A university group that studies reaching and gesture needs a human-sized laboratory robot arm: an elbow, a forearm that rolls, and a five-fingered hand. It hangs from the group's own shoulder stand. Before each run the experimenter poses the wrist, the fingers (three joints each) and the thumb (two) by hand, and they must stay put. Only the elbow and the roll are driven.

A later air-driven hand will use both of the stand's air lines, which must reach M5 outlets at the wrist and serve nothing else. People stand close, lift the hand and let it go. The forearm may sink when power fails. The room is dry and indoors.

The stand's face takes four M6 screws on an 80 mm circle, at 30°, 130°, 230° and 330° from the rear. Its air outlets lie 19 and 45 mm in front of the centre. It is open above for leads.

An instrument workshop builds five arms a year. It can't pay for moulds or dies, and one fitter does the assembly.

| Need | Target or limit |
|---|---|
| Shoulder face to elbow axis | at most 190 mm |
| Elbow axis to fingertip, straight | at most 600 mm |
| Shoulder flange | within Ø120 mm |
| Mass | at most 2.7 kg |
| Payload in the palm | 0.25 kg |
| Elbow, loaded | 15° to 100° from straight, 80°/s |
| Forearm roll | ±25°; 0.25 N m with the forearm level and loaded |
| Roll reading | within 0.5° |
| Posed joints | wrist 20° every way, fingers 70°, thumb 50° a joint |
| Sideways knock on the palm | 30 N |
| Loaded forearm let go from the top | no damage |
| Supply | 24 V, 20 W continuous |

The designer's answer:

**What the elbow has to carry**

The forearm is hardest to hold when it is level. I allow 2.6 N m for the forearm and hand. The payload sits 0.38 m from the elbow and adds 2.45 N × 0.38 m = 0.9 N m, so the elbow needs 3.5 N m. At 80°/s that is 5 W, well inside the supply. A 30 N knock on the palm puts 30 × 0.38 = 11 N m sideways across the elbow. A loaded forearm let go from the top brings 3.5 × (cos 8° − cos 112°) = 4.8 J to its lower stop.

Both air lines belong to the later hand, so air muscles are out and the joints are electric.

**Two motors that share two motions**

The obvious layout is one motor for the elbow and one in the forearm for the roll. A 32 mm planetary gearmotor gives 0.24 N m at 200 rpm. Alone on the elbow, with 10% lost, it needs 3.5 / (0.24 × 0.9) = 16:1 more, which leaves 74°/s. That is too slow, and the roll motor would add 0.18 kg to the forearm.

So both motors lift. Two sectors turn separately on one elbow axle, each pulled up by its own cord. A side rod runs from each to the wrist plate, 41 mm off the middle and 210 mm from the elbow. Together the sectors bend the elbow. When one leads by 6.4° and the other lags as much, the forearm rolls 30° about a centre truss.

The price is that cords only pull. The forearm's weight has to straighten the elbow, and the roll has only what one cord can take over from the other.

**A winder that climbs its own cord**

A winder fixed to the upper arm, with a 4 mm spindle and 0.8 mm cord, gives 57.5 / 2.4 = 24:1 and only 50°/s. A spindle twice as thick restores the speed, but then the whole cord pull of 45 N bears sideways on the shaft, 17 mm in front of the gearhead.

Instead the cord runs from the top plate through a cross hole in the spindle and on down to the sector. It winds on from above and below at once. The two pulls cancel, and the ratio is 57.5 / 4.8 = 12:1:

- elbow torque: 2 × 0.24 × 12 × 0.9 = 5.2 N m
- elbow speed: 1200 / 12 = 100°/s

Each motor must then ride up by half the cord it takes in, 0.5 mm per degree. Plain bushes in its nose housing run on a front guide rod, and a fork at its tail runs on a back rod. The travel is 59 mm between the stops, full roll included.

The cord is polyethylene fibre. A nylon-tipped M2 screw pinches it in the spindle. In the sector it goes half round a post and is knotted behind a 6 mm wall. Its tail goes on to a spring reel, which draws in the slack when somebody lifts the hand. A lift can free 2 × 59 = 118 mm, or 118 / (π × 16.8) = 2.2 turns of the reel. A spring wound up by three turns would end with a pull of only 0.3 N, so it is wound up by four, which leaves 0.8 N.

**Frame and elbow**

Eight 6 mm stainless rods hang from a milled aluminium plate, Ø106 × 10. The four truss rods are solid, because their bends load them in bending as well as along their length. The guide and back rods are tube, and their feet are glued into a nylon yoke round the axle.

The axle is 420 stainless steel, 6 mm thick, and screwed between two bent steel lugs. The centre link's bushes sit 30 mm apart in a pressed-in sleeve. The knock puts 11.4 / 0.030 = 380 N on each, or 11 MPa over 6 × 6 mm; filled PA6 carries 20 MPa or more at rest. Carried out to the lugs, it bends the axle with 128 N × 30 mm, about 180 MPa, and even annealed 420 yields only near 345 MPa.

A 6 mm hardened bar across the yoke stops the elbow at 8° and 112°. A plain stop would put the 4.8 J straight into the struts, so an M10 hydraulic absorber in the centre link meets the bar at 33° and has 7.5 mm to work in. I estimate 750 N, which at 17.5 mm is 13 N m. The struts should yield at about 18 N m. Both figures are still to be tested.

**Letting the forearm roll freely**

As the wrist plate rolls, each side rod turns and slides a little in its brass bracket, and its trunnion slides 6 mm in the plate. Friction here would eat a small torque, so both places get ball bushes. At peak a sector pushes its rod with 3.2 / 0.21 = 15 N. The rod's bracket bushes then see about 130 N against 230 N static, and the 7 × 1 mm tube about 80 MPa.

With the arm level and loaded, the motors have 5.18 − 3.5 = 1.68 N m to spare, less 2 × 0.22 kg × 9.81 × 0.029 m = 0.13 N m to lift themselves and their housings. Times 41/210, less 0.05 N m of friction, that leaves 0.25 N m of roll.

Half a degree of roll is only 0.1° at a sector, or 0.1 mm of cord, so the cord's stretch rules out sensing at the motors. Each sector's hub carries a ring magnet, and an angle sensor on the yoke lies beside it. Each is calibrated against an inclinometer on the side rod.

**A hand that holds its pose**

Locks at fifteen joints would be heavy and slow to set. Friction does it. The hand is cherry, which is light and grips on itself. A 100 N spring pulls a 24.4 mm radius ball into its socket; with a friction coefficient of 0.4 that holds about 1 N m, against 0.12 N m from the payload and roughly 0.2 N m from the hand's own weight. An aluminium tube round the spring stops the swing at 23°. Each finger joint is a slotted ball with a plywood tongue, stiff on a 2.5 mm steel pin. The tongue's edges stop it at 0 and 80°, or 60° in the thumb.

**Making five a year**

Without moulds, the awkward shapes (yoke, housings, sectors, clips, hand seat) are printed in PA12 powder and reamed or drilled where they must fit. Plates and brass brackets are milled. Hubs, spindles and trunnions are turned, as are the finger segments before they are slotted. The lugs are laser-cut and bent. Gearmotors, bearings, bushes, absorber, hoses and fittings are bought.

**Leads, hoses and assembly**

Motor leads bow across the arm with slack for the carriages. They join the sensor leads at a grommet and end at a 12-pole connector sunk in the top plate. Two 13 mm braided hoses run to the wrist block, with 320 mm between their nuts; the straight arm at full roll needs about 310.

The centre truss swings into the yoke first, then come the stop bar, both sides and the axle. Rods, winders and side frames follow. The top plate holds the rods in line while the epoxy at their feet cures. The hand goes on as a unit with five dome nuts, and the cuff is wound on after it. The cords are threaded last; their clamp screws stay within reach through the housings' noses.

**Check against the brief**

- Shoulder to elbow: met, 170 mm of 190.
- Elbow to fingertip: met, 534 mm at most, of 600.
- Flange: met, Ø106; the front hose nut under it reaches 56 mm from the centre, still inside Ø120. The M6 threads and air ports match the stand.
- Mass: met. The budget is 2.1 kg; adding up the pieces gives nearer 2.4 kg of the 2.7 allowed, before the slip couplings.
- Payload: met, 5.2 N m against 3.5 N m with the forearm level.
- Elbow: range met, 10° to 110° under control against 15° to 100°. Speed met when lifting, 100°/s. Below 33° the absorber slows the lowering, so the speed there is to be tested; its drag at 24 mm/s must stay below 2.6 × sin 15° / 17.5 mm = 38 N.
- Roll: range met, ±30° against ±25°. The torque works out at 0.25 N m level and loaded, which leaves no margin, and the hoses' stiffness isn't counted. So it is to be tested, and the forearm lightened if it falls short of 0.25 N m. It fades as the arm straightens: at 10° the empty arm leaves 2.6 × sin 10° × 41/210 = 0.09 N m before friction. The forearm is best rolled while raised.
- Roll reading: to be tested after calibration.
- Posed joints: ranges met at 23°, 80° and 60° against 20°, 70° and 50°, though the thumb has to be bent out of the way before the index finger closes. Holding friction to be tested.
- Knock: bushes and axle hold by the figures above; the whole arm is to be tested. The wrist slips first, since 30 N × 50 mm is 1.5 N m.
- Let go from the top: missed in one case. With the cords paid out, the reels draw in all that a lift frees, and the absorber should catch the forearm. If the stop button has left them part wound, or the hand was lifted faster than the motors follow, a drop into slack cord can bend the side rods. The hand must then be set down. Before release each spindle needs a slip coupling that holds the motor's peak torque but gives way before a side rod bends or its ball bushes see more than their 230 N, which is to be drop-tested. The model doesn't have the slip couplings yet.
- Supply: met, 2 × 0.4 A × 24 V = 19 W of 20, and the sensors add 0.2 W. Short peaks reach 24 W; the buyer has still to say how long the supply can give that.
- Air: both lines reach M5 outlets. Nothing guides the hoses, so they may brush the motors, and they bend tightly beyond 90°. They need guides, which aren't in the model yet, and their bend at 100° must be checked against the maker's least radius.
- People close by: not shown. Sectors, cords and carriages run unguarded; places that can catch a finger must be found and covered before release.
- Workshop: no piece needs a mould or die. Whether one fitter manages alone is to be tried on the first arm.
- Room: met, bare cherry and steel need no sealing in dry air.

There is no brake. Shorting the motors slows the sinking forearm.

design.py (build123d, millimetres) builds the pieces and their assembly, and ends with product, the parts list, where each made piece names the folder of its shop programs. Its other words: bodies: what moves as one, the first standing still; joins: how the copies of a body hold; joints: a tree, each at 0 in the pose drawn; stops: copies that meet at the end of a range; loops: pins that close a linkage; couples: gears, screws, belts and cables; followers: pushed along until they touch; springs: their two ends; cables: drawn only; order: each copy with the way it comes from, and how far; show: about six seconds of the product at work; stands: false if it is held, hung or bolted down; mounted: what a wall, door or bench holds; carries: the load of its use; yearly: how many are made in a year; spec: the ratings, loads, sizes and flows of such a product; drives: what moves each axis; tools: tool points with their payload. Part 1 of 4:

FILE: design.py
"""Cord-driven laboratory arm with a jointed wooden hand.

Two gearmotors ride on the guide rods of the upper arm. Each winds a cord onto its spindle from above and below at
once, and so lifts one sector. Both sectors together bend the elbow; one against the other rolls the forearm.
"""

import math
from functools import cache

from build123d import *


BASE = (Align.CENTER, Align.CENTER, Align.MIN)
TOP = (Align.CENTER, Align.CENTER, Align.MAX)
NEAR, FAR = -1, 1
SIDES = {"near": NEAR, "far": FAR}
LEAD_IN, GLUE_GAP = 0.4, 0.1
PRINT_PLAY = 0.35  # of seats in printed nylon that aren't drilled or reamed
PRESS = 0.02  # of sleeves and pins in reamed metal
CLEARANCE = {2: 2.4, 3: 3.4, 4: 4.5, 5: 5.5}  # holes for M2 to M5
SEAT_PLAY = 0.03  # ball bearings and ball bushes are bonded into their seats
TAPPING_PILOT = 1.7  # for ST2.2 screws in nylon
PIN_GRIP, TONGUE_GRIP = 0.1, 0.07  # of the finger pins, fast in the balls and stiff in the tongues
TONGUE_MOUTH = 4.2  # leads the pin in and shortens its grip, so that a hinge drags 0.3 N m and a fingertip can pose it

# Pose and travel
ELBOW_HEIGHT = 234
FLEXION, FLEXION_STOPS = 65.5, (8, 112)
ROLL, ROLL_STOP = 11, 32
WRIST_STOP, WRIST_DEVIATION, WRIST_RANGE = 23, 8, {"tilt": [-20, 20], "lean": [-15, 30]}
FINGER_LIMIT, THUMB_LIMIT = 80, 60

# Top plate; places are measured from the elbow axis
PLATE_D, PLATE_T, PLATE_EDGE, PLATE_X, PLATE_Z = 106, 10, 0.5, -15, 160
PLATE_STEP = (0.6, 1.2)  # width and height, round the lower edge
SPARE_HOLES, SPARE_HOLE = ((-47, 37), (-45, 8), (-30, 22)), (4, 7)
NUT_POCKET_D, NUT_POCKET_DEPTH, ROD_HOLE = 15, 6, 6.4
MOUNT_CIRCLE, MOUNT_ANGLES, MOUNT_THREAD = 80, (30, 130, 230, 330), 6
WELL_X, WELL_SIZE, WELL_R, WELL_DEPTH = -5, (36, 62), 8, 8  # holds the connector
WELL_WINGS_X, WELL_WINGS = -8, (24, 92)
GROMMET_X, GROMMET_HOLE, GROMMET_WEB, GROMMET_BORE, GROMMET_FLANGE = 19.5, 8, 1.5, 5, (12, 1.8)
WIRE_D, SENSOR_LEAD_D, BUNDLE_D, TIE_STRAP, TIE_HEAD = 1.1, 2.2, 4.5, (1, 2.5), (3.6, 5, 4.7)  # a sensor's lead has six cores of AWG 32, for a JST SH plug
CONNECTOR_X, CONNECTOR_SIZE = -6, (18, 14, 8)
PORT_X, PORT_THREAD = (-60, -34), 10  # M10 x 1
ANCHOR_AT, ANCHOR_THREAD, ANCHOR_L, ANCHOR_NUT, ANCHOR_TRAVEL = (-55, 28), 4, 10, (7, 2), 2  # the anchor screws this far either way, and its nut locks it

# Upper arm rods, cold-drawn to yield at 350 MPa or more: the four truss rods are solid, the guide rods and back rods are tube
ROD_D, ROD_WALL, ROD_TOP, ROD_THREAD_L = 6, 1.5, 169, 15
ROD_FOOT, ROD_BEND_R, ROD_STRAIGHT = (3.2, 42), 25, (14, 21)
FRONT_ROD_AT, REAR_ROD_AT, GUIDE_AT, BACK_AT = (-31, 45), (15, 36.5), (-55, 16), (29, 8)
GUIDE_LEG_ANGLE, GUIDE_LEG_END, GUIDE_BEND_R = 14.5, 11, 12
BACK_ROD_FOOT = 1
THIN_NUT_T = 3

# Elbow
AXLE_D, AXLE_HALF, AXLE_THREAD, AXLE_THREAD_L = 6, 44.6, 4, 10
PIN_PLAY, PIN_EDGE = 0.02, 0.3  # of the axle, stem and trunnions
LUG_W, LUG_T, LUG_R, LUG_TOP, LUG_FLANGE, LUG_HOLE = 13, 2, 2, 26, 10, 4.3
BUSH_OD, BUSH_FLANGE, BUSH_T, BUSH_L, BUSH_PLAY = 8, 12, 1, 6, 0.06
SHIM = (6.06, 12, 0.5)  # DIN 988, between each sector's bush and its lug
YOKE_TOP, YOKE_BOTTOM, YOKE_REAR, YOKE_REAR_R = 13, 20, 33, (5.5, 27)
CHEEK_Y, CHEEK_R, EAR_Y = (10, 21.8), 10, 18
LINK_ROOM, BRIDGE_DEPTH, SLEEVE_WAY, ENTRY_FLEXION = 21.5, 8.5, 13, 30  # the centre link enters the yoke at this flexion
STOP_BAR, STOP_R, STOP_ANGLE = (6, 40), 17.5, 21  # across the yoke, behind and below the axle; it ends the elbow's travel both ways
SOCKET_D, SOCKET_REACH, SOCKET_W, LEAD_WAY = ROD_D + GLUE_GAP, 25, 12, 5.6
BOARD_X, BOARD_SIZE, BOARD_T, BOARD_Y, BOARD_HOLE, BOARD_PLUG_Y = 8.5, (21, 17), 1.6, 23.4, (18, 5.2), -3.3
BOARD_RAIL, BOARD_ROOM = (1.5, 0.8), (48, 3.4)  # the yoke's rails beside a board, and the recess over it in the sector
CLAMP_H, CLAMP_LOBE_R, CLAMP_HALF, CLAMP_FRONT, CLAMP_SCREW_X, CLAMP_LEAD_X, CLAMP_SLIT = 8, 5.5, 12.5, 15, 19.5, 31.5, 1.2
CLAMP_LIP = (2, 2.5)
MAGNET_SIZE, SENSOR_X = (15, 10, 5), 3  # the ring magnet, and the angle sensor that lies beside it in its middle plane

# Sectors and brass brackets: x to the rear along the side rod, y up, z outward
SECTOR_Y, SECTOR_T, SECTOR_R, SECTOR_HUB_R, SECTOR_EDGE = 24, 8, 62.5, 22, 1.5
HORN_R, HORN_BACK, RIM_END = 12, -1.5, -13
LOWER_HORN = ((-49.5, -33), (-38, -21), (-15, -20.5))
WINDOW_R, WINDOW_BACK, WINDOW_SILL = 54, -10.5, ((-10.5, 23.5), (-56, 12))
CORD_D, CORD_R, GROOVE_W, HORN_WRAP = 0.8, 57.5, 3, 75  # the groove keeps its depth this far round the upper horn
POST_R, POST_ANGLE, KNOT_HOLE, KNOT_WALL, KNOT_POCKET = 4, -27, 1, 6, (4.5, 6.2)  # the cord turns back round a post in the lower horn and is knotted behind a wall
# Behind its knot the cord goes on to a spring reel in the sector's inner face, which draws in up to 118 mm of slack and still pulls with 0.8 N at the end
REEL_AT, REEL_D, REEL_BARREL, REEL_Z, REEL_FLANGE, REEL_PLAY = (-40, -1), 22, 16, (0.6, 8), 1.2, 0.3
REEL_POST, REEL_WEB, REEL_CHAMBER, REEL_WASHER, REEL_RECESS = 6, (2.4, 4.6), 13.6, (2.7, 8, 0.8), 9
REEL_SPRING, HOOK_L, HOOK_SLOTS = (0.15, 3, 10), 1, (0.8, 1.5)  # the strip's thickness, width and turns; its slots in post and barrel
PAD_H, PAD_NOSE, PAD_FOOT, PAD_CREST, PAD_HUB_R = 10.5, -40.5, (13.5, -16), (9.5, -13.5), 20.5
BRASS_Y, BRASS_T, BRASS_CREST, CREST_HALF, BRASS_SLOPE, LEDGE_Y = 35, 8, 13, 2.2, 30, 12.2
BRASS_PLATE, BRASS_NECK, BRASS_NOSE, BRASS_STEP, BRASS_R = (-13.5, 12.5, 13.5), 8.5, (-57, -41, 14.3), -13, 2
BRASS_KEEL, BRASS_POCKET_AT, BRASS_POCKET = (8, 1), (-49, 10.2), (13, 5, 5.5)  # under the sleeve, and beside it in the nose's underside
BRASS_SCREWS, SUNK_HEAD, INSERT_D, INSERT_L = (16.6, 18.6), 6.72, 4, 5  # countersinks for ISO 10642 M3
SIDE_Y, SLEEVE_D, SLEEVE_DEPTH = 41, 6, 41
SLEEVE_BUSH = (SLEEVE_D, 12, 19)  # a ball bush at each end of the sleeve, in which the journal both turns and slides
SECTOR_HUB_Y, SECTOR_SPIGOT = 23, (10, 7.8)

# Winders: z along the motor from the gearhead's face to the nose, x up, y inboard on the near one and outboard on the far one
WINDER_Z, CORD_X, SPLAY, CORD_STATION = 70, -57, 7, 17
GEAR_D, GEAR_L, CAN_D, CAN_L, CAP_D, CAP_T = 32, 20, 30, 42, 29, 3
PILOT_D, PILOT_H, BOLT_CIRCLE, BOLT_START, BOLT_DEPTH = 16, 2, 26, -75, 6
SHAFT_D, SHAFT_FLAT, SHAFT_L = 6, 5.5, 10
TAIL_BOSS_D, TAIL_SHAFT_D, TAIL_SHAFT_L, TAG_AT, TAG_SIZE = 8, 2.5, 17, (5.5, -9.5), (2.6, 0.5)
TAG_L = {1: 10, -1: 6}  # the second tag is cut short
CRIMP_SIZE, CRIMPS = (0.8, 2.5, 1.5), 4  # notches in the can's rear rim
EYE_AT, EYE_SIZE, EYE_HOLE = (11.5, -3), (3, 5, 4.6), 2.6
RING_T, RING_SPIGOT, RING_BORE, RING_EDGE = 6.5, (20, 1.5), PILOT_D + 0.05, 0.3
SPINDLE_D, SPINDLE_HUB, SPINDLE_END, SET_SCREW_Z = 4, (12, 2.5, 12), 27, 6.5
CORD_HOLE, CORD_MOUTH, CORD_WAY = 1.5, 2.6, 11
# A screw in the spindle's nose pinches the cord in its cross hole to this thickness; its key goes in through the housing's nose
CORD_PINCH, CORD_SCREW, CORD_SCREW_TIP, CORD_SCREW_CORE, CORD_SCREW_WAY = 0.5, (2, 6), (1.2, 1), (1.6, 11), (2.1, 5)
SPINDLE_BORE, SPINDLE_BORE_END, SET_SCREW = SHAFT_D + 0.02, SHAFT_L + 0.5, 3
NOSE_BEARING, NOSE_BEARING_Z, NOSE_CUP = (4, 9, 4), 22.5, (11, 6, 7.6)  # the cup's diameter, length and shoulder bore
NOSE_ROWS = ((16, 0), (15.9, 9), (14.6, 17), (11.3, 25), (5, 33.5))  # radius, distance from the base
NOSE_HOLE, NOSE_FLANGE, SCALLOP_D, SLIT = 6.5, 5, 6, (1.2, 14)
BOSS_R, BOSS_HALF, BOSS_TAIL, BOSS_BLEND = 6, 20, 4, 2
GUIDE_BUSH_L, GUIDE_BUSH_ENDS, BEND_RELIEF = 10, (BOSS_HALF, 11), 2.7  # where the bushes end above and below the motor's axis
FORK_SIZE, FORK_PLAY = (8, 10, 9), 0.5

# Forearm: z from the elbow toward the hand, x up
LINK_D, LINK_TAIL, LINK_HEEL, LINK_END, LINK_FLAT, LINK_FLAT_W = 18, 19, 10, 59, 8, 16  # behind the heel only a nose is left, for the stop bar
# A shock absorber in a boss under the link meets the stop bar at 33 degrees. It takes the 4.8 J of a loaded forearm that drops from the upper stop
# with 750 N, which is 13 N m at the elbow; the struts yield at 18 N m. It has stroke to spare when the boss lands on the bar
ABSORBER_THREAD, ABSORBER_L, ABSORBER_STROKE, ABSORBER_SPARE, ABSORBER_BOSS_END = 10, 40, 8, 0.5, 19
ABSORBER_ROD, ABSORBER_CAP, ABSORBER_FLATS, ABSORBER_NUT = (3, 20), (6, 3), (8, 4), (14, 3)
LINK_SLEEVE_D, LINK_SLEEVE_HALF, LINK_SHOULDER = 12, 16.8, (14, 1.5)
STEM_D, STEM_END, STEM_BUSH, CLIP_SLOT, STEM_GROOVE = 10, 21, (12, 18, 10), (20, 25), (3.2, 0.65)
LINK_BORE_END, REAR_BUSH_L, STEM_TIP_D, STEM_WAY, WINDOW_W, LINK_EDGE = 28, 8, 5, 5.5, 10.8, 0.8
STOP_PIN, STOP_PIN_Z, STOP_PIN_DEPTH, STOP_SLOT, DRIFT_HOLE = (4, 10), 43, 6, (5, 12), 2.5  # ends the roll
HUB_D, HUB_Z, HUB_L, HUB_SEAT_R, HUB_SEAT_DEPTH = 20, 60.1, 11, 7, 7
TUBE_D, TUBE_WALL, STRUT_WALL, STRUT_BEND_R = 7, 1, 1.4, 28
SIDE_STRUT_AT, TOP_STRUT_X, STRUT_CORNERS = (16, 31), 40.5, {"side": (79, 184), "top": (81, 162)}
SPACER_D, SPACER_L, SPACER_RIBS, SPACER_GROOVE, STRUT_THREAD, STRUT_THREAD_L = 11, 14.4, 9, 0.5, 5, 12
COLLAR_D, COLLAR_Z, COLLAR_L, TAPER_L, SPIGOT_L = 12, 57.7, 8, 14, 10
JOURNAL_L, JOURNAL_SEAT = 40, 15  # a hardened pin, in the sleeve and in the rod's socket
TRUNNION_Z, SWIVEL_X, SWIVEL_PIN, SWIVEL_HOLES, TUBE_PAST_PIN = 210, 17.8, (2, 12), (1.98, 2.03), 3.1
WRIST_RING_R, WRIST_RING_W, WRIST_RING_BACK, WRIST_RING_FLAT, WRIST_BEARING = 13.5, 8, 11, 13, (4, 13, 5)
WRIST_CUP = (16, WRIST_RING_W, 11)  # diameter, length and shoulder bore
CLAW_T, CLAW_TAB_END, CLAW_GAP, CLAW_EAR, CLAW_END = 2, 6, 3.6, 6, 20.8
TRUNNION_D, TRUNNION_L, TRUNNION_HEAD, TRUNNION_RELIEF, TRUNNION_THREAD_L = 4, 38, (6, 9), (3.7, 1.1), 7
TRUNNION_BUSH, TRUNNION_BORE_L, TRUNNION_WAY = (TRUNNION_D, 8, 12), 30, 5  # two ball bushes lie end to end at the bottom of each bore
WRIST_D, WRIST_Z, WRIST_T, NOTCH_Y, NOTCH_HALF, NOTCH_R = 92, 214, 10, 35, 14.5, 3.2
RIB_HALF, RIB_H, WRIST_EDGE, BLOCK_EDGE = 6.5, 10, 0.8, 0.6
STRUT_COUNTERBORE, BLOCK_COUNTERBORE, OUTLET_THREAD, BLOCK_THREAD, PORT_DEPTH = (9, 5.2), (6, 3.2), 5, (3, 8), 13.5
WRIST_WELL_X, WRIST_WELL, WRIST_WELL_DEPTH, WRIST_WINGS_AT, WRIST_WINGS = -12, (42, 56, 11), 7.5, (12.5, 15), (18, 19, 6)
RIM_HOLE_D, RIM_HOLES = 4, {"tapped": (39, 8), "plain": (135, 4)}  # angle from the top, and depth
SEAT_BOLTS, SEAT_TOP_BOLT = ((-20, 35.5), (-20, -35.5), (-37.5, 15), (-37.5, -15)), (13.5, 0)
BLOCK_L, BLOCK_R, BLOCK_PORT, BLOCK_WEB, BLOCK_SCREWS = 25, 12.5, (31, 16), (20.5, 37), ((26.5, 5), (26.5, -5))
AIR_D, SEAL_SEAT, BLOCK_NOTCH_R = 4.2, (9, 1.2), 7
FITTING = dict(thread=PLATE_T, hex=(17, 3), sleeve=(16, 6), nut=(19, 10), barrel=21.1, bore=5)
HOSE_D = 13
CLIP_W, CLIP_T, CLIP_TOP, CLIP_AXIS, CLIP_Z = 25, 13, 8.7, -15, {NEAR: 110.5, FAR: 148.5}
CLIP_RECESS, CLIP_STEP, CLIP_LAND, CLIP_EDGE = 4, 0.8, 0.6, 0.8
CLIP_SCREW_R, CLIP_SCREW_ANGLES, CLIP_SCREW_SEAT = 8, (10, 170, 270), 4
DISC_D, DISC_T, DISC_BOSS, IDLER_D, IDLER_BUSH = 25, 8, (9.5, 6), 4, (5.5, 9.5, 0.75, 6)
DISC_EDGE, DISC_BORE, DISC_THREAD, DISC_COUNTERBORE = 0.6, IDLER_D + 0.1, 2, (4.5, 2)
DISC_WINDOW_AT, DISC_WINDOW = (10, 210), (2, 3, 0.8, 1.5)  # radius and angle; width, length, corner and depth
IDLER_GROOVE = (1.1, 0.8, 10.5)  # width, depth and place

# Hand seat, cuff, stub and wrist ball
STUB_DROOP, SEAT_T, SEAT_EAR_W, SEAT_INSERT = 5.5, 7, 12, (5, 6)
STUB_L, STUB_R, STUB_BORE, STUB_BORE_L, STUB_SCREW_R, SPRING_WAY = 90, (32.5, 25.3), 28, 34, 22.5, 14
BALL_R, BALL_BAND, BALL_TENON, BALL_MOUTH, BALL_FLOOR = 24.4, 8, (16, 14), (7.5, 17), 5.5
STUB_PILOT, WOOD_EDGE, SOCKET_R = (2.8, 27), 0.8, BALL_R + 0.02
STOP_TUBE, STOP_TUBE_Z = (16, 1, 30), 56
# The spring pulls with 100 N. Its length is taken over the middle of its hooks' wire, which lies on the far side of the pin and of the anchor's eye
SPRING_D, SPRING_WIRE, SPRING_COILS, SPRING_L, SPRING_STRETCH, SPRING_PIN = 12, 1.8, 13, 57, 13, (5, 28)
SPRING_ANCHOR, SPRING_EYE, SPRING_WASHER = (5, 30), (2.5, 3, 2.5, 8), (5.3, 20, 1.2)  # the eye's hole, its distance from the tip, the flat's thickness and length
# Four turns of tape, each lapping the next: distance from the elbow, height of the centre, radius
CUFF_LAPS = (((214, -0.6, 48), (224, -1, 48), (231, -1.8, 46.6), (238, -2.4, 44.2), (244.5, -3, 41)),
             ((244.5, -3, 40.2), (248.5, -3.7, 38.4), (252, -4.4, 37.3)),
             ((252, -4.4, 36.6), (253.5, -4.7, 36.1), (255, -5, 35.7)),
             ((255, -5, 34.9), (262, -5.4, 33.8), (269, -5.6, 32.4), (276.5, -5.8, 31)))
# Creases: from (distance, angle) to (distance, angle), height, half width
CUFF_CREASES = (((278, 309), (262, 297), 2.6, 2.2), ((277, 214), (247, 233), 2.4, 2.4), ((242, 297), (231, 298), 3, 2), ((231, 298), (225, 272), 2.6, 2.2),
                ((253, 293), (232, 264), 2.8, 2.4), ((244, 225), (231, 221), 2.2, 2.6), ((227, 329), (239, 303), 1.6, 2.2), ((259, 284), (273, 236), 1.2, 2),
                ((238, 285), (233, 279), -1, 4), ((250, 335), (236, 345), 1.6, 2.4), ((274, 345), (258, 350), 1.2, 2.6), ((272, 185), (256, 190), 2, 3),
                ((252, 60), (232, 75), 2.6, 2.4), ((276, 120), (248, 135), 2.2, 2.4))
CUFF_WALL, CUFF_GRIP, CUFF_LIP = 2.2, 262, ((-31, 224.4), (-48, 215))

# Palm: z from the wrist ball's centre, x toward the thumb, -y the palm side
# z, little finger's edge, thumb's edge, back, palm, fullness, ball of the thumb, where that begins
PALM_ROWS = ((8, -24, 24, 23.5, 23.5, 2, 0, -15), (14, -28.7, 29, 23.6, 23.6, 2.1, 0.6, -15), (21, -33, 33.7, 23, 22.8, 2.2, 2.5, -15),
             (31, -38.3, 39, 21.8, 20.6, 2.4, 7, -14), (41, -42.1, 42.8, 20.4, 18, 2.6, 12, -11), (51, -44.5, 45.2, 19, 15.6, 2.8, 16.6, -4),
             (58, -45.5, 46.2, 18, 14.3, 2.9, 18.8, 4), (63, -45.8, 46.4, 17.3, 13.5, 3, 19.4, 10), (72, -46, 43.4, 15.9, 12.4, 3.1, 0, 13),
             (81, -46, 42, 14.4, 11.6, 3.3, 0, 13), (90, -45.8, 41.2, 12.9, 11, 3.4, 0, 13), (98, -45.5, 40.5, 11.5, 10.5, 3.5, 0, 13))
MOUND_PEAK, PALM_STEP = 34, 2.5
KNUCKLE_X, KNUCKLE_PITCH, KNUCKLE_STAND, PEG, GLUE_ROOM = 30.2, 22, 4.5, (8, 12), 1
THUMB_AT, THUMB_SPREAD, THUMB_LIFT, THUMB_TWIST, THUMB_SEAT_D = (35.3, -21.5, 70), 14, 12, -78, 23

# Finger segments: z from the hinge that carries them, x the hinge axis, -y the palm side
SHOULDER, SLOT_FLOOR, RIM_LAND, CUP_PLAY = 4, 3.7, 0.8, 0.2
SLOT_W, MORTISE_W, TONGUE_T, MORTISE_Z, MORTISE_SLOPE, FINGER_PIN = 3.2, 3.1, 3, 12.5, 0.4, (2.5, 14)
KNUCKLE_R, MIDDLE_BALL_R, END_BALL_R, THUMB_BALL_R = 8.8, 8.3, 8, 9.5
# radius, length, ball that it sits on, ball that it ends in, where the relief crosses its axis
SEGMENTS = {"Long base segment": (9.4, 33, KNUCKLE_R, MIDDLE_BALL_R, 4.1), "Short base segment": (9.2, 29, KNUCKLE_R, MIDDLE_BALL_R, 4.1),
            "Long middle segment": (8.6, 33, MIDDLE_BALL_R, END_BALL_R, 2.6), "Short middle segment": (8.6, 27, MIDDLE_BALL_R, END_BALL_R, 2.6),
            "Long fingertip": (8.3, 36.5, END_BALL_R, 0, 2.4), "Short fingertip": (8.2, 29, END_BALL_R, 0, 2.4),
            "Thumb base segment": (10.4, 30, THUMB_BALL_R, THUMB_BALL_R, 0.5), "Thumb tip": (10.4, 39, THUMB_BALL_R, 0, 0.5)}
TIP_L, THUMB_TIP_L, NAIL = 11, 17, (26, 14)  # length of the rounding; length and angle of the thumb's nail flat
TONGUE_R, THUMB_TONGUE_R = 7.7, 9.2
# twist of the hinges, then each segment with its bend
DIGITS = {"index": (0, ("Short base segment", 12), ("Short middle segment", 22), ("Long fingertip", 20)),
          "middle": (6, ("Long base segment", 14), ("Long middle segment", 22), ("Long fingertip", 6)),
          "ring": (13, ("Long base segment", 12), ("Short middle segment", 26), ("Long fingertip", 6)),
          "little": (18, ("Short base segment", 8), ("Short middle segment", 32), ("Short fingertip", 14)),
          "thumb": (0, ("Thumb base segment", 4), ("Thumb tip", 18))}


def sin(degrees):
    return math.sin(math.radians(degrees))


def cos(degrees):
    return math.cos(math.radians(degrees))


def tan(degrees):
    return math.tan(math.radians(degrees))


def polar(radius, angle):
    return radius * cos(angle), radius * sin(angle)


def both(x, y):
    return (x, -y), (x, y)


def ease(t):
    t = min(max(t, 0), 1)
    return t * t * (3 - 2 * t)


def smooth_row(rows, z):
    """The row at z, on curves through the rows that never overshoot them."""
    k = min(sum(row[0] <= z for row in rows), len(rows) - 1) - 1
    rates = [[(b - a) / (q[0] - p[0]) for a, b in zip(p, q)] for p, q in zip(rows, rows[1:])]
    slopes = [rates[0], *([2 * a * b / (a + b) if a * b > 0 else 0 for a, b in zip(p, q)] for p, q in zip(rates, rates[1:])), rates[-1]]
    step = rows[k + 1][0] - rows[k][0]
    t = (z - rows[k][0]) / step
    return [a + (b - a) * ease(t) + step * t * (1 - t) * (p * (1 - t) - q * t) for a, b, p, q in zip(rows[k], rows[k + 1], slopes[k], slopes[k + 1])]


def closed_spline(spots):
    return Wire([Edge.make_spline(spots, periodic=True, parameters=list(range(len(spots) + 1)))])


def turned(*corners):
    """The section (radius, z) of a round piece, ready to revolve about Z."""
    with BuildSketch(Plane.XZ, mode=Mode.PRIVATE) as section:
        Polygon(*corners, align=None)
    return section.sketch


def link_at(flexion):
    """The centre link's frame, from the elbow axis."""
    return Rot(0, flexion - 180, 0)


# Frames
ELBOW = Pos(0, 0, ELBOW_HEIGHT)
LINK = ELBOW * link_at(FLEXION)
FOREARM = LINK * Rot(0, 0, ROLL)
WRIST_FRONT = WRIST_Z + WRIST_T
STUB_ON_PLATE = Rot(0, -STUB_DROOP, 0) * Pos(0, 0, SEAT_T)
STUB = FOREARM * Pos(0, 0, WRIST_FRONT) * STUB_ON_PLATE
BALL_Z = STUB_L + BALL_BAND
SPRING_Z = BALL_Z + (SPRING_PIN[0] + SPRING_WIRE) / 2 - SPRING_L
SPRING_EYE_Z = SPRING_Z + (SPRING_WIRE - SPRING_EYE[0]) / 2
HAND = STUB * Pos(0, 0, BALL_Z) * Rot(0, WRIST_DEVIATION, 0)
CORD_Y = SECTOR_Y + SECTOR_T / 2
PALM_END = PALM_ROWS[-1][0]
THUMB_SEAT = Pos(THUMB_AT) * Rot(0, THUMB_SPREAD, 0) * Rot(THUMB_LIFT, 0, 0) * Rot(0, 0, THUMB_TWIST)
KNUCKLE_XS = [KNUCKLE_X - k * KNUCKLE_PITCH for k in range(4)]
CARRIAGE_RATIO = math.radians(CORD_R) / 2  # mm of carriage for a degree of sector
SPINDLE_RATIO = CORD_R / (SPINDLE_D + CORD_D)
CORD_SEAT = CORD_STATION - CORD_HOLE / 2
# The centre link's two faces that land on the stop bar, and the front of the absorber's case
BOSS_FACE = STOP_R * sin(STOP_ANGLE - FLEXION_STOPS[0]) + STOP_BAR[0] / 2
NOSE_FACE = STOP_BAR[0] / 2 - STOP_R * cos(STOP_ANGLE - FLEXION_STOPS[1])
ABSORBER_Z = BOSS_FACE + ABSORBER_CAP[1] + ABSORBER_SPARE


def sector_lead(side, roll=ROLL):
    """Degrees by which a sector is ahead of the centre link."""
    return -side * math.degrees(math.atan(SIDE_Y * tan(roll) / TRUNNION_Z))


def sector_frame(side):
    """On the elbow axis in the arm's middle plane: x to the rear along the side rod, y up, z toward the viewer."""
    return ELBOW * Rot(0, FLEXION - 90 + sector_lead(side), 0) * Rot(90, 0, 0)


def outward(side, y):
    """On a sector frame's z axis at y from the middle plane, with z pointing outward."""
    return Pos(0, 0, -side * y) * Rot(0 if side == NEAR else 180, 0, 0)


def side_frames(side):
    """Frames of a side rod (z along it), of its ring (x to the elbow, z outward) and the swivel pin's distance from the elbow."""
    root = Vector(0, side * SIDE_Y, 0)
    crossing = Vector(-side * SIDE_Y * tan(ROLL), side * SIDE_Y, TRUNNION_Z)
    along, out = (crossing - root).normalized(), Vector(-sin(ROLL), cos(ROLL), 0) * side
    square = (along - out * along.dot(out)).normalized()
    reach = (crossing - root).length - SWIVEL_X / along.dot(square)
    rod = Plane(root, x_dir=out.cross(along) * side, z_dir=along)
    ring = Plane(root + along * reach + square * SWIVEL_X, x_dir=-square, z_dir=out)
    return LINK * rod.location, LINK * ring.location, reach


def winder_frame(side, height=WINDER_Z):
    """On the gearhead's face, from the elbow axis."""
    nose = Vector(-cos(SPLAY), side * sin(SPLAY), 0)
    return Plane(Vector(CORD_X, side * CORD_Y, height) - nose * CORD_STATION, x_dir=(0, 0, 1), z_dir=nose)


def in_winder(at):
    """Where an upright rod passes the near winder: (inboard, station)."""
    spot = winder_frame(NEAR).to_local_coords(Vector(at[0], -at[1], WINDER_Z))
    return spot.Y, spot.Z


def winder_place(side):
    lower = (sector_lead(NEAR) - sector_lead(side)) * CARRIAGE_RATIO
    return ELBOW * winder_frame(side, WINDER_Z - lower).location


SWIVEL_Z = side_frames(NEAR)[2]
TUBE_Z = COLLAR_Z + COLLAR_L + TAPER_L
TUBE_L = round(SWIVEL_Z + TUBE_PAST_PIN - TUBE_Z)


# ---------------------------------------------------------------- upper arm

def rod_places():
    return [spot for at in (FRONT_ROD_AT, REAR_ROD_AT, GUIDE_AT, BACK_AT) for spot in both(*at)]


def nut_pockets():
    """Those of the truss rods open to the plate's rim."""
    with BuildSketch(mode=Mode.PRIVATE) as pockets:
        for x, y in (*both(*FRONT_ROD_AT), *both(*REAR_ROD_AT)):
            SlotCenterPoint(Vector(x, y) + Vector(x - PLATE_X, y).normalized() * NUT_POCKET_D / 2, (x, y), NUT_POCKET_D)
        with Locations(*both(*GUIDE_AT)):
            Circle(NUT_POCKET_D / 2)
        SlotCenterPoint((BACK_AT[0], 0), BACK_AT, NUT_POCKET_D)
    return pockets.sketch


def plate_well():
    with BuildSketch(mode=Mode.PRIVATE) as well:
        with Locations((WELL_X, 0)):
            RectangleRounded(*WELL_SIZE, WELL_R)
        with Locations((WELL_WINGS_X, 0)):
            RectangleRounded(*WELL_WINGS, WELL_R)
    return well.sketch


def grommet_pocket():
    with BuildSketch(mode=Mode.PRIVATE) as pocket:
        SlotCenterPoint((GROMMET_X - GROMMET_HOLE / 2, 0), (GROMMET_X, 0), GROMMET_FLANGE[0] + 2)
    return pocket.sketch


def mount_places():
    return [(PLATE_X + x, y) for x, y in (polar(MOUNT_CIRCLE / 2, angle) for angle in MOUNT_ANGLES)]


def make_top_plate():
    with BuildPart() as plate:
        with Locations((PLATE_X, 0)):
            Cylinder(PLATE_D / 2 - PLATE_STEP[0], PLATE_T, align=BASE)
        with Locations((PLATE_X, 0, PLATE_T)):
            Cylinder(PLATE_D / 2, PLATE_T - PLATE_STEP[1], align=TOP)
        chamfer(plate.edges().filter_by(GeomType.CIRCLE).sort_by(Axis.Z)[-1], PLATE_EDGE)
        with Locations(*[(x, y, PLATE_T) for at in SPARE_HOLES for x, y in both(*at)]):
            Hole(SPARE_HOLE[0] / 2, SPARE_HOLE[1])
        extrude(Pos(0, 0, PLATE_T) * nut_pockets(), -NUT_POCKET_DEPTH, mode=Mode.SUBTRACT)
        extrude(Pos(0, 0, PLATE_T) * plate_well(), -WELL_DEPTH, mode=Mode.SUBTRACT)
        extrude(Pos(0, 0, GROMMET_WEB) * grommet_pocket(), PLATE_T, mode=Mode.SUBTRACT)
        with BuildSketch():
            with Locations(*rod_places()):
                Circle(ROD_HOLE / 2)
            with Locations(*mount_places()):
                Circle(MOUNT_THREAD / 2)
            with Locations(*[(x, 0) for x in PORT_X]):
                Circle(PORT_THREAD / 2)
            with Locations(*both(*ANCHOR_AT)):
                Circle(ANCHOR_THREAD / 2)
            with Locations((CONNECTOR_X, 0)):
                Circle(CLEARANCE[3] / 2)
            with Locations((GROMMET_X, 0)):
                Circle(GROMMET_HOLE / 2)
        extrude(amount=PLATE_T, mode=Mode.SUBTRACT)
    return plate.part


def bent(corners, radius, diameter, wall=None):
    """A rod or tube along corners (x, z) that starts along Z."""
    with BuildPart() as tube:
        with BuildLine() as path:
            FilletPolyline(*[(x, 0, z) for x, z in corners], radius=radius)
        with BuildSketch(Plane.XY.offset(corners[0][1])):
            Circle(diameter / 2)
            if wall:
                Circle(diameter / 2 - wall, mode=Mode.SUBTRACT)
        sweep(path=path.line)
    return tube.part


def truss_rod_run(top):
    """From a rod's foot on the lug to its place in the plate."""
    foot = Vector(math.copysign(ROD_FOOT[0], top[0]), ROD_FOOT[1])
    return foot, Vector(top) - foot


def truss_rod_corners(top):
    offset, length = truss_rod_run(top)[1].length, ROD_TOP - LUG_TOP
    return (0, 0), (0, ROD_STRAIGHT[0]), (offset, length - ROD_STRAIGHT[1]), (offset, length)


def guide_rod_corners():
    """From the top, down to the bend and back toward the elbow axis; z points down."""
    drop = ROD_TOP + GUIDE_AT[0] * tan(GUIDE_LEG_ANGLE)
    return (0, 0), (0, drop), (-GUIDE_AT[0] - GUIDE_LEG_END * cos(GUIDE_LEG_ANGLE), ROD_TOP - GUIDE_LEG_END * sin(GUIDE_LEG_ANGLE))


def make_front_rod():
    return bent(truss_rod_corners(FRONT_ROD_AT), ROD_BEND_R, ROD_D)


def make_rear_rod():
    return bent(truss_rod_corners(REAR_ROD_AT), ROD_BEND_R, ROD_D)


def make_guide_rod():
    return bent(guide_rod_corners(), GUIDE_BEND_R, ROD_D, ROD_WALL)


def make_back_rod():
    with BuildPart() as rod:
        Cylinder(ROD_D / 2, ROD_TOP - BACK_ROD_FOOT, align=BASE)
        Hole(ROD_D / 2 - ROD_WALL)
    return rod.part


def make_lug():
    """The leg's inner face lies on z = 0; the flange reaches inboard over the sector's hub."""
    inner = LUG_T - LUG_FLANGE
    with BuildPart() as lug:
        with BuildSketch(Plane.YZ) as section:
            Polygon((0, 0), (LUG_TOP - LUG_T, 0), (LUG_TOP - LUG_T, inner), (LUG_TOP, inner), (LUG_TOP, LUG_T), (0, LUG_T), align=None)
            fillet(section.vertices().sort_by_distance((LUG_TOP, LUG_T, 0))[0], LUG_R + LUG_T)
            fillet(section.vertices().sort_by_distance((LUG_TOP - LUG_T, 0.5, 0)).filter_by(lambda v: abs(v.Y) < 0.01)[0], LUG_R)
        extrude(amount=LUG_W / 2, both=True)
        Cylinder(LUG_W / 2, LUG_T, align=BASE)
        Hole(LUG_HOLE / 2)
    return lug.part


def make_axle():
    with BuildPart() as axle:
        Cylinder((AXLE_D - PIN_PLAY) / 2, 2 * AXLE_HALF)
        chamfer(axle.edges().filter_by(GeomType.CIRCLE), PIN_EDGE)
        with Locations(Pos(0, 0, AXLE_HALF), Rot(180, 0, 0) * Pos(0, 0, AXLE_HALF)):
            Hole(AXLE_THREAD / 2, AXLE_THREAD_L)
    return axle.part


def board_place(side):
    """The board's underside on the yoke's cheek, x to the rear, parts outward."""
    return Pos(BOARD_X, side * BOARD_Y, 0) * Rot(-90 * side, 0, 0)


def link_room():
    """Side view of the room in which the centre link swings; a bridge is left between the cheeks at the rear."""
    with BuildSketch(Plane.XZ, mode=Mode.PRIVATE) as room:
        Circle(LINK_ROOM)
        with Locations((CLAMP_FRONT, 0)):
            Rectangle(2 * YOKE_REAR, 2 * YOKE_REAR, align=(Align.MAX, Align.CENTER))
        with Locations((0, -BRIDGE_DEPTH)):
            Rectangle(YOKE_REAR, YOKE_BOTTOM, align=(Align.MIN, Align.MAX))
    return room.sketch


def stop_bar_place():
    """The middle of the stop bar, z across the arm. The boards cover both mouths of its hole."""
    return Rot(0, STOP_ANGLE, 0) * Pos(STOP_R, 0, 0) * Rot(-90, 0, 0)


def rod_sockets():
    """The mouths of the yoke's sockets, each with its depth."""
    leg = Vector(-cos(GUIDE_LEG_ANGLE), 0, sin(GUIDE_LEG_ANGLE))
    return [*((Plane(leg * SOCKET_REACH + Vector(0, y, 0), z_dir=leg).location, SOCKET_REACH - GUIDE_LEG_END) for _, y in both(*GUIDE_AT)),
            *((Pos(x, y, YOKE_TOP), YOKE_TOP - BACK_ROD_FOOT) for x, y in both(*BACK_AT))]


def make_yoke():
    """Fits the axle between the sectors. It takes the feet of the guide rods and back rods, and carries the sensors and the stop bar."""
    corners = (((-CHEEK_R, YOKE_TOP), CHEEK_R - 1), ((-CHEEK_R, -CHEEK_R / 2), CHEEK_R - 1), ((0, -YOKE_BOTTOM), 4),
               ((YOKE_REAR, -YOKE_BOTTOM), YOKE_REAR_R[1]), ((YOKE_REAR, YOKE_TOP), YOKE_REAR_R[0]))
    pocket = BOARD_SIZE[1] + PRINT_PLAY
    with BuildPart() as yoke:
        with BuildSketch(Plane.XZ) as side_view:
            Polygon(*[at for at, _ in corners], align=None)
            for at, radius in corners:
                fillet(corner(side_view, *at), radius)
            Rectangle(SOCKET_REACH, SOCKET_W, rotation=-GUIDE_LEG_ANGLE, align=(Align.MAX, Align.CENTER))
        extrude(amount=CHEEK_Y[1], both=True)
        with BuildSketch(Plane.XZ):  # seats of the boards
            with Locations((BOARD_X, 0)):
                Rectangle(YOKE_REAR, pocket + 2 * BOARD_RAIL[0], align=(Align.MIN, Align.CENTER))
            add(side_view.sketch_local, mode=Mode.INTERSECT)
        extrude(amount=BOARD_Y + BOARD_RAIL[1], both=True)
        extrude(link_room(), CHEEK_Y[0], both=True, mode=Mode.SUBTRACT)
        with Locations(stop_bar_place()):
            Cylinder((STOP_BAR[0] + GLUE_GAP) / 2, 2 * SECTOR_Y + 2, mode=Mode.SUBTRACT)
        with BuildSketch(Plane.XZ):  # way of the link's sleeve, between the ears
            SlotCenterPoint(polar(YOKE_BOTTOM, 270 - ENTRY_FLEXION), (0, 0), SLEEVE_WAY)
        extrude(amount=EAR_Y, both=True, mode=Mode.SUBTRACT)
        for side in SIDES.values():
            with Locations(board_place(side)):  # the board slides in from the rear, behind the sector
                Box(YOKE_REAR, pocket, BOARD_T, align=(Align.MIN, Align.CENTER, Align.MIN), mode=Mode.SUBTRACT)
            with Locations(board_place(side) * Pos(BOARD_HOLE)):
                Cylinder(TAPPING_PILOT / 2, 6, align=TOP, mode=Mode.SUBTRACT)
        with Locations(*[(x, y, YOKE_TOP) for x, y in both(*BACK_AT)]):
            Cylinder(CLAMP_LOBE_R, YOKE_TOP - BACK_ROD_FOOT + 2, align=TOP)
        for mouth, depth in rod_sockets():
            with Locations(mouth):
                CounterSinkHole(SOCKET_D / 2, SOCKET_D / 2 + LEAD_IN, depth, 90)
        with Locations((CLAMP_LEAD_X - 2, 0, 0)):  # way for the sensor leads
            Box(YOKE_REAR, LEAD_WAY, 2 * YOKE_REAR, align=(Align.MIN, Align.CENTER, Align.CENTER), mode=Mode.SUBTRACT)
        Cylinder(AXLE_D / 2, 2 * CHEEK_Y[1], rotation=(90, 0, 0), mode=Mode.SUBTRACT)
    return yoke.part


def make_rear_bracket():
    """Its screw draws the slit shut and so clamps it between the back rods; it guides the sensor leads."""
    with BuildPart() as bracket:
        with BuildSketch():
            with Locations((CLAMP_FRONT, 0)):
                RectangleRounded(BACK_AT[0] - CLAMP_FRONT, 2 * CLAMP_HALF, 1.2, align=(Align.MIN, Align.CENTER))
            with Locations((BACK_AT[0], 0)):
                SlotCenterToCenter(2 * BACK_AT[1], 2 * CLAMP_LOBE_R, rotation=90)
        extrude(amount=CLAMP_H)
        fillet(bracket.edges().group_by(Axis.Z)[-1] + bracket.edges().group_by(Axis.Z)[0], 1)
        with BuildSketch(Plane.XZ):  # lip along the front
            with Locations((CLAMP_FRONT, CLAMP_H - CLAMP_LIP[1] / 2)):
                SlotOverall(2 * CLAMP_LIP[0], CLAMP_LIP[1])
        extrude(amount=CLAMP_HALF - 1.5, both=True)
        with Locations(*[Pos(x, y) * Rot(180, 0, 0) for x, y in both(*BACK_AT)]):  # reamed, so that they grip the rods before the slit is shut
            CounterSinkHole(SOCKET_D / 2, SOCKET_D / 2 + LEAD_IN, CLAMP_H, 90)
        with BuildSketch():
            with Locations((CLAMP_LEAD_X, 0)):
                SlotOverall(5.4, 2.6, rotation=90)
                Rectangle(CLAMP_LEAD_X, CLAMP_SLIT, align=(Align.MAX, Align.CENTER))
        extrude(amount=CLAMP_H, mode=Mode.SUBTRACT)
        with Locations((CLAMP_SCREW_X, 0, CLAMP_H / 2)):
            Cylinder(CLEARANCE[3] / 2, 2 * CLAMP_HALF, rotation=(90, 0, 0), mode=Mode.SUBTRACT)
        with Locations((0, 0, -YOKE_TOP)):  # room for the centre link's nose
            Cylinder(LINK_ROOM, 2 * CHEEK_Y[0], rotation=(90, 0, 0), mode=Mode.SUBTRACT)
    return bracket.part


def make_sensor_board():
    with BuildPart() as board:
        Box(*BOARD_SIZE, BOARD_T, align=(Align.MIN, Align.CENTER, Align.MIN))
        with Locations(BOARD_HOLE):
            Hole(CLEARANCE[2] / 2)
    return board.part


# ---------------------------------------------------------------- winders

def bolt_places():
    return [polar(BOLT_CIRCLE / 2, BOLT_START + turn) for turn in (0, 90, -90, 180)]


def housing_screw_places(side):
    """Both gearmotors are alike, and the far one lies half a turn round. The fourth hole lies behind the guide boss and stays empty."""
    return [(-side * x, -side * y) for x, y in bolt_places()[:3]]


def make_adapter_ring():
    with BuildPart() as ring:
        Cylinder(GEAR_D / 2, RING_T, align=BASE)
        Cylinder(RING_SPIGOT[0] / 2, RING_T + RING_SPIGOT[1], align=BASE)
        Hole(RING_BORE / 2)
        chamfer(ring.edges().filter_by(GeomType.CIRCLE).filter_by(lambda e: e.radius != RING_SPIGOT[0] / 2 or e.center().Z > RING_T + 1), RING_EDGE)
        with Locations(*bolt_places()):
            Hole(CLEARANCE[3] / 2)
    return ring.part


def cord_mouths():
    return [Pos(0, 0, CORD_STATION) * Rot(0, turn, 0) * Pos(0, 0, SPINDLE_D / 2) for turn in (90, -90)]


def make_spindle():
    hub_d, start, end = SPINDLE_HUB
    bore, tip = SPINDLE_BORE / 2, SPINDLE_D / 2
    with BuildPart() as spindle:
        revolve(turned((bore, start), (hub_d / 2, start), (hub_d / 2, end), (tip, end), (tip, SPINDLE_END - LEAD_IN), (tip - LEAD_IN, SPINDLE_END),
                       (0, SPINDLE_END), (0, SPINDLE_BORE_END), (bore, SPINDLE_BORE_END)), Axis.Z)
        with Locations((0, 0, SET_SCREW_Z)):
            Cylinder(SET_SCREW / 2, hub_d, rotation=(0, 90, 0), align=BASE, mode=Mode.SUBTRACT)
        with Locations(*cord_mouths()):
            CounterSinkHole(CORD_HOLE / 2, CORD_MOUTH / 2, SPINDLE_D, 90)
        with Locations((0, 0, SPINDLE_END)):
            CounterBoreHole(CORD_SCREW[0] / 2, CORD_SCREW_WAY[0] / 2, CORD_SCREW_WAY[1], SPINDLE_END - CORD_SEAT - CORD_PINCH)
            Hole(CORD_SCREW_CORE[0] / 2, CORD_SCREW_CORE[1])
    return spindle.part


def cup_section(cup, bearing):
    """Open toward -z, with the bearing's shoulder on z = 0."""
    (diameter, length, shoulder), seat, floor = cup, (bearing[1] + SEAT_PLAY) / 2, (cup[1] - bearing[2]) / 2
    mouth = floor - length
    return ((seat + PIN_EDGE, mouth), (seat, mouth + PIN_EDGE), (seat, 0), (shoulder / 2, 0), (shoulder / 2, floor),
            (diameter / 2 - PIN_EDGE, floor), (diameter / 2, floor - PIN_EDGE), (diameter / 2, mouth))


def bearing_cup(cup, bearing):
    """A turned seat for a ball bearing, glued into printed nylon."""
    with BuildPart() as piece:
        revolve(turned(*cup_section(cup, bearing)), Axis.Z)
    return piece.part


def make_nose_cup():
    return bearing_cup(NOSE_CUP, NOSE_BEARING)


def guide_mouth(side):
    """The top of a housing's bore for its two guide bushes."""
    inboard, station = in_winder(GUIDE_AT)
    return Pos(BOSS_HALF, -side * inboard, station) * Rot(0, 90, 0)

@cache
def housing_shell():
    """The near housing before its screw holes."""
    guide_y, guide_z = in_winder(GUIDE_AT)
    rows = [(r, RING_T + z) for r, z in NOSE_ROWS]
    tip, seat, bore = rows[-1][1], NOSE_BEARING_Z + (NOSE_BEARING[2] + NOSE_CUP[1]) / 2, (NOSE_CUP[0] + PRINT_PLAY) / 2
    pilot, hub = (RING_SPIGOT[0] + PRINT_PLAY) / 2, SPINDLE_HUB[0] / 2 + 0.6
    upright = Plane((0, guide_y, guide_z), x_dir=(0, 1, 0), z_dir=(1, 0, 0))
    with BuildPart() as housing:
        with BuildSketch(Plane.XZ):
            with BuildLine():
                Spline(*rows, tangents=((0, 1), (-1, 1)))
                Polyline(rows[-1], (0, tip), (0, RING_T), rows[0])
            make_face()
        revolve(axis=Axis.Z)
        fillet(housing.faces().sort_by(Axis.Z)[-1].edges(), 2)
        with BuildSketch(upright):
            with Locations((-1, (BOSS_TAIL - guide_z + BOSS_R) / 2)):
                RectangleRounded(2 * BOSS_R + 2, guide_z - BOSS_TAIL + BOSS_R, BOSS_R - 1)
        extrude(amount=BOSS_HALF, both=True)
        fillet(housing.edges(Select.NEW).filter_by(lambda e: e.center().Z > RING_T + 0.5), BOSS_BLEND)
        ends = housing.edges().group_by(Axis.X)
        fillet(ends[0] + ends[-1], 1.5)
        with Locations((0, 0, RING_T)):
            Cylinder(GEAR_D / 2 + 0.3, RING_T, align=TOP, mode=Mode.SUBTRACT)
        revolve(turned((0, RING_T), (pilot, RING_T), (pilot, RING_T + 2), (hub, RING_T + 2), (hub, SPINDLE_HUB[2] + 0.5), (bore, SPINDLE_HUB[2] + 1.5),
                       (bore, seat), (3.7, seat), (NOSE_HOLE / 2, tip), (0, tip)), Axis.Z, mode=Mode.SUBTRACT)
        with BuildSketch(Plane.YZ):  # way of the cord
            with Locations((0, CORD_STATION)):
                RectangleRounded(SPINDLE_D + 3 * CORD_D, CORD_WAY, 2)
        extrude(amount=BOSS_HALF + 1, both=True, mode=Mode.SUBTRACT)
        with Locations((0, 0, RING_T)):  # slit through which a wire guides the cord into the spindle's hole
            Box(SLIT[0], GEAR_D, SLIT[1], align=(Align.CENTER, Align.MAX, Align.MIN), mode=Mode.SUBTRACT)
        with Locations(guide_mouth(NEAR)):
            CounterSinkHole(BUSH_OD / 2, BUSH_OD / 2 + LEAD_IN, 2 * BOSS_HALF, 90)
        with BuildSketch(upright.offset(-BOSS_HALF)):  # room for the guide rod's bend at the bottom of the travel
            SlotCenterPoint((0, -BEND_RELIEF / 2), (0, -BEND_RELIEF), BUSH_OD + PRINT_PLAY)
        extrude(amount=BOSS_HALF - GUIDE_BUSH_ENDS[1], mode=Mode.SUBTRACT)
    return housing.part


def nose_housing(side):
    """The shell is handed; the screw holes follow the gearmotor."""
    with BuildPart() as housing:
        add(housing_shell() if side == NEAR else mirror(housing_shell(), Plane.XZ, mode=Mode.PRIVATE))
        with Locations(*[(x, y, RING_T + NOSE_FLANGE) for x, y in housing_screw_places(side)]):
            Cylinder(CLEARANCE[3] / 2, NOSE_FLANGE, align=TOP, mode=Mode.SUBTRACT)
            Cylinder(SCALLOP_D / 2 + 0.2, NOSE_ROWS[-1][1], align=BASE, mode=Mode.SUBTRACT)
    return housing.part


def make_near_housing():
    return nose_housing(NEAR)


def make_far_housing():
    return nose_housing(FAR)


def make_tail_guide():
    """End cap of the motor, with a fork that runs on the back rod. The leads are glued into its upper eye, which takes their pull off the tags."""
    rod_y, rod_z = in_winder(BACK_AT)
    end = -GEAR_L - CAN_L
    with BuildPart() as guide:
        with Locations((0, 0, end)):
            Cylinder(CAP_D / 2, CAP_T, align=TOP)
        fillet(guide.edges().sort_by(Axis.Z)[0], 1)
        with Locations((0, rod_y, end - 1)):
            Box(FORK_SIZE[0], FORK_SIZE[1] - 0.4, FORK_SIZE[2] + 1, align=TOP)
        with BuildSketch(Plane.YZ):
            SlotCenterPoint((rod_y, rod_z - ROD_D / 2), (rod_y, rod_z + 1), ROD_D + FORK_PLAY)
        extrude(amount=FORK_SIZE[0], both=True, mode=Mode.SUBTRACT)
        with Locations((EYE_AT[0], EYE_AT[1], end - CAP_T), (-EYE_AT[0], EYE_AT[1], end - CAP_T)):
            with Locations((0, 0, 1)):
                Box(EYE_SIZE[0], EYE_SIZE[1], EYE_SIZE[2] + 1, align=TOP)
            with Locations((0, 0, -EYE_SIZE[2] / 2 + 0.3)):
                Cylinder(EYE_HOLE / 2, EYE_SIZE[0], rotation=(0, 90, 0), mode=Mode.SUBTRACT)
        with Locations((0, 0, end)):
            Hole((TAIL_BOSS_D + PRINT_PLAY) / 2, CAP_T)
            with Locations((TAG_AT[0], TAG_AT[1]), (-TAG_AT[0], TAG_AT[1])):
                Box(TAG_SIZE[0] + 1, TAG_SIZE[1] + 1, CAP_T, align=TOP, mode=Mode.SUBTRACT)
    return guide.part


# ---------------------------------------------------------------- sectors and side rods

def brass_outline(play=0.0):
    (front, rear, half), (nose, neck, nose_half) = BRASS_PLATE, BRASS_NOSE
    upper = [(rear, half), (front, half), (front, BRASS_NECK), (neck, BRASS_NECK), (neck, nose_half), (nose, nose_half)]
    with BuildSketch(mode=Mode.PRIVATE) as outline:
        Polygon(*upper, *[(x, -y) for x, y in reversed(upper)], align=None)
        fillet(outline.vertices().filter_by(lambda v: abs(v.Y) > BRASS_NECK + 1), BRASS_R)
        fillet(outline.vertices().filter_by(lambda v: abs(v.Y) < BRASS_NECK + 0.1), BRASS_R + 0.7)
        if play:
            offset(amount=play)
    return outline.sketch


def keel_outline(play=0.0):
    with BuildSketch(mode=Mode.PRIVATE) as outline:
        with Locations((BRASS_NOSE[0] - play, 0)):
            Rectangle(BRASS_PLATE[0] - BRASS_NOSE[0] + 2 * play, BRASS_KEEL[0] + 2 * play, align=(Align.MIN, Align.CENTER))
    return outline.sketch


def brass_pockets():
    with BuildSketch(mode=Mode.PRIVATE) as pockets:
        with Locations(*both(*BRASS_POCKET_AT)):
            SlotOverall(*BRASS_POCKET[:2])
    return pockets.sketch


def pad_outline(radius, upper, lower):
    """A hub with two tangents that run forward to the brass bracket's nose."""
    def touch(y, way):
        return polar(radius, math.degrees(math.atan2(y, PAD_NOSE) - way * math.acos(radius / math.hypot(PAD_NOSE, y))))
    with BuildSketch(mode=Mode.PRIVATE) as outline:
        with BuildLine():
            ThreePointArc(touch(lower, -1), (radius, 0), touch(upper, 1))
            Polyline(touch(upper, 1), (PAD_NOSE, upper), (PAD_NOSE, lower), touch(lower, -1))
        make_face()
    return outline.sketch


def on_sector(radius, angle):
    """A place at an angle above the side rod."""
    return polar(radius, 180 - angle)


def corner(sketch, x, y):
    return sketch.vertices().sort_by_distance((x, y, 0))[0]


def window_outline():
    with BuildSketch(mode=Mode.PRIVATE) as window:
        Polygon((WINDOW_BACK, SECTOR_R), (-SECTOR_R, SECTOR_R), *reversed(WINDOW_SILL), align=None)
        Circle(WINDOW_R, mode=Mode.INTERSECT)
        for at, radius in (((WINDOW_BACK, WINDOW_R), 4), (WINDOW_SILL[0], 3), (WINDOW_SILL[1], 8)):
            fillet(corner(window, *at), radius)
    return window.sketch


def cord_post():
    """In the groove's middle plane, with x outward: the cord arrives at +x, goes half round and leaves from -x toward -y."""
    return Pos(*on_sector(CORD_R - POST_R, POST_ANGLE), SECTOR_T / 2) * Rot(0, 0, 180 - POST_ANGLE)


def groove_section(radius, height, depth):
    """For a cord that lies at this radius."""
    with BuildSketch(Plane.XZ, mode=Mode.PRIVATE) as section:
        with Locations((radius + (depth - CORD_D) / 2, height)):
            SlotOverall(depth, GROOVE_W)
    return section.sketch


def post_groove():
    with BuildPart(mode=Mode.PRIVATE) as groove:
        revolve(groove_section(POST_R, 0, 2 * GROOVE_W), Axis.Z, 180)
    return cord_post() * groove.part


def horn_groove():
    """Where the rim falls away round the upper horn the groove falls with it, so the cord runs on between full flanges at the lower stop."""
    angle = math.degrees(math.acos((HORN_BACK - HORN_R) / (SECTOR_R - HORN_R)))
    with BuildPart(mode=Mode.PRIVATE) as groove:
        revolve(groove_section(CORD_R - SECTOR_R + HORN_R, SECTOR_T / 2, 3 * GROOVE_W), Axis.Z, HORN_WRAP)
    return Pos(*polar(SECTOR_R - HORN_R, angle)) * Rot(0, 0, angle - HORN_WRAP) * groove.part


def knot_hole_mouth():
    return cord_post() * Pos(-POST_R, 0, 0) * Rot(-90, 0, 0)


def reel_entry():
    """Where the cord meets the reel's barrel."""
    return REEL_AT[0] - (REEL_BARREL + CORD_D) / 2, REEL_AT[1]


def reel_room():
    """The reel's pocket round its post, and the way along which the knot is drawn to it."""
    knot = (cord_post() * Pos(-POST_R, -KNOT_WALL - KNOT_POCKET[0] / 2, 0)).position
    floor = REEL_Z[1] + REEL_PLAY
    with BuildPart(mode=Mode.PRIVATE) as room:
        with BuildSketch():
            SlotCenterPoint((Vector(knot.X, knot.Y) + Vector(reel_entry())) / 2, reel_entry(), KNOT_POCKET[0])
        extrude(amount=KNOT_POCKET[1])
        with Locations(REEL_AT):
            Cylinder(REEL_D / 2 + PRINT_PLAY, floor, align=BASE)
            with Locations((0, 0, REEL_WEB[0] - REEL_PLAY)):
                Cylinder(REEL_POST / 2, floor, align=BASE, mode=Mode.SUBTRACT)
            with Locations((REEL_POST / 2, 0)):
                Box(2 * HOOK_L, HOOK_SLOTS[0], floor, align=BASE)
            Cylinder(TAPPING_PILOT / 2, BRASS_Y - SECTOR_Y, align=BASE)
    return room.part


@cache
def make_near_sector():
    seat = BRASS_Y - SECTOR_Y
    crown = (HORN_BACK, math.sqrt(SECTOR_R**2 - HORN_BACK**2))
    neck = (HORN_BACK, SECTOR_HUB_R)
    with BuildPart() as sector:
        with BuildSketch() as outline:
            with BuildLine():
                ThreePointArc(crown, on_sector(SECTOR_R, 30), on_sector(SECTOR_R, RIM_END))
                Polyline(on_sector(SECTOR_R, RIM_END), *LOWER_HORN, polar(SECTOR_HUB_R, -100))
                ThreePointArc(polar(SECTOR_HUB_R, -100), (SECTOR_HUB_R, 0), polar(SECTOR_HUB_R, 80))
                Polyline(polar(SECTOR_HUB_R, 80), (HORN_BACK, neck[1] + 2), crown)
            make_face()
            for at, radius in ((crown, HORN_R), (on_sector(SECTOR_R, RIM_END), 40), (LOWER_HORN[0], 5), (LOWER_HORN[1], 6), (LOWER_HORN[2], 30), ((HORN_BACK, neck[1] + 2), 3)):
                fillet(corner(outline, *at), radius)
            add(window_outline(), mode=Mode.SUBTRACT)
        extrude(amount=SECTOR_T)
        fillet(sector.faces().sort_by(Axis.Z)[-1].edges() + sector.faces().sort_by(Axis.Z)[0].edges(), SECTOR_EDGE)
        loft([Pos(0, 0, SECTOR_T - 2) * pad_outline(SECTOR_HUB_R - 0.2, *PAD_FOOT), Pos(0, 0, SECTOR_T + PAD_H) * pad_outline(PAD_HUB_R, *PAD_CREST)])
        extrude(Pos(0, 0, SECTOR_T - 1) * brass_outline(-0.3), seat - SECTOR_T + 1)
        extrude(Pos(0, 0, seat) * brass_outline(0.3), BRASS_CREST, mode=Mode.SUBTRACT)
        extrude(Pos(0, 0, seat) * keel_outline(PRINT_PLAY), -BRASS_KEEL[1] - PRINT_PLAY, mode=Mode.SUBTRACT)
        revolve(groove_section(CORD_R, SECTOR_T / 2, 4 * GROOVE_W), Axis.Z, mode=Mode.SUBTRACT)
        add(horn_groove(), mode=Mode.SUBTRACT)
        add(post_groove(), mode=Mode.SUBTRACT)
        with Locations(knot_hole_mouth() * Pos(0, 0, 1)):
            Cylinder(KNOT_HOLE / 2, KNOT_WALL + 2, align=TOP, mode=Mode.SUBTRACT)
        add(reel_room(), mode=Mode.SUBTRACT)
        with Locations((0, 0, seat)):
            with GridLocations(*BRASS_SCREWS, 2, 2):
                CounterBoreHole(CLEARANCE[3] / 2, INSERT_D / 2, INSERT_L, INSERT_L + 1)
        Hole((MAGNET_SIZE[0] + PRINT_PLAY) / 2)
        Cylinder(BOARD_ROOM[0] / 2, BOARD_ROOM[1], align=BASE, mode=Mode.SUBTRACT)
    return sector.part


def make_far_sector():
    with BuildPart() as sector:
        add(mirror(make_near_sector(), Plane.XY, mode=Mode.PRIVATE))
    return sector.part


def reel_slot():
    with BuildSketch(mode=Mode.PRIVATE) as slot:
        SlotCenterPoint((REEL_CHAMBER / 2, 0), (REEL_BARREL / 2, 0), HOOK_SLOTS[1])
    return slot.sketch


def reel_knot_mouth():
    return Pos(-REEL_BARREL / 2 - KNOT_HOLE, 0, REEL_Z[0]) * Rot(180, 0, 0)
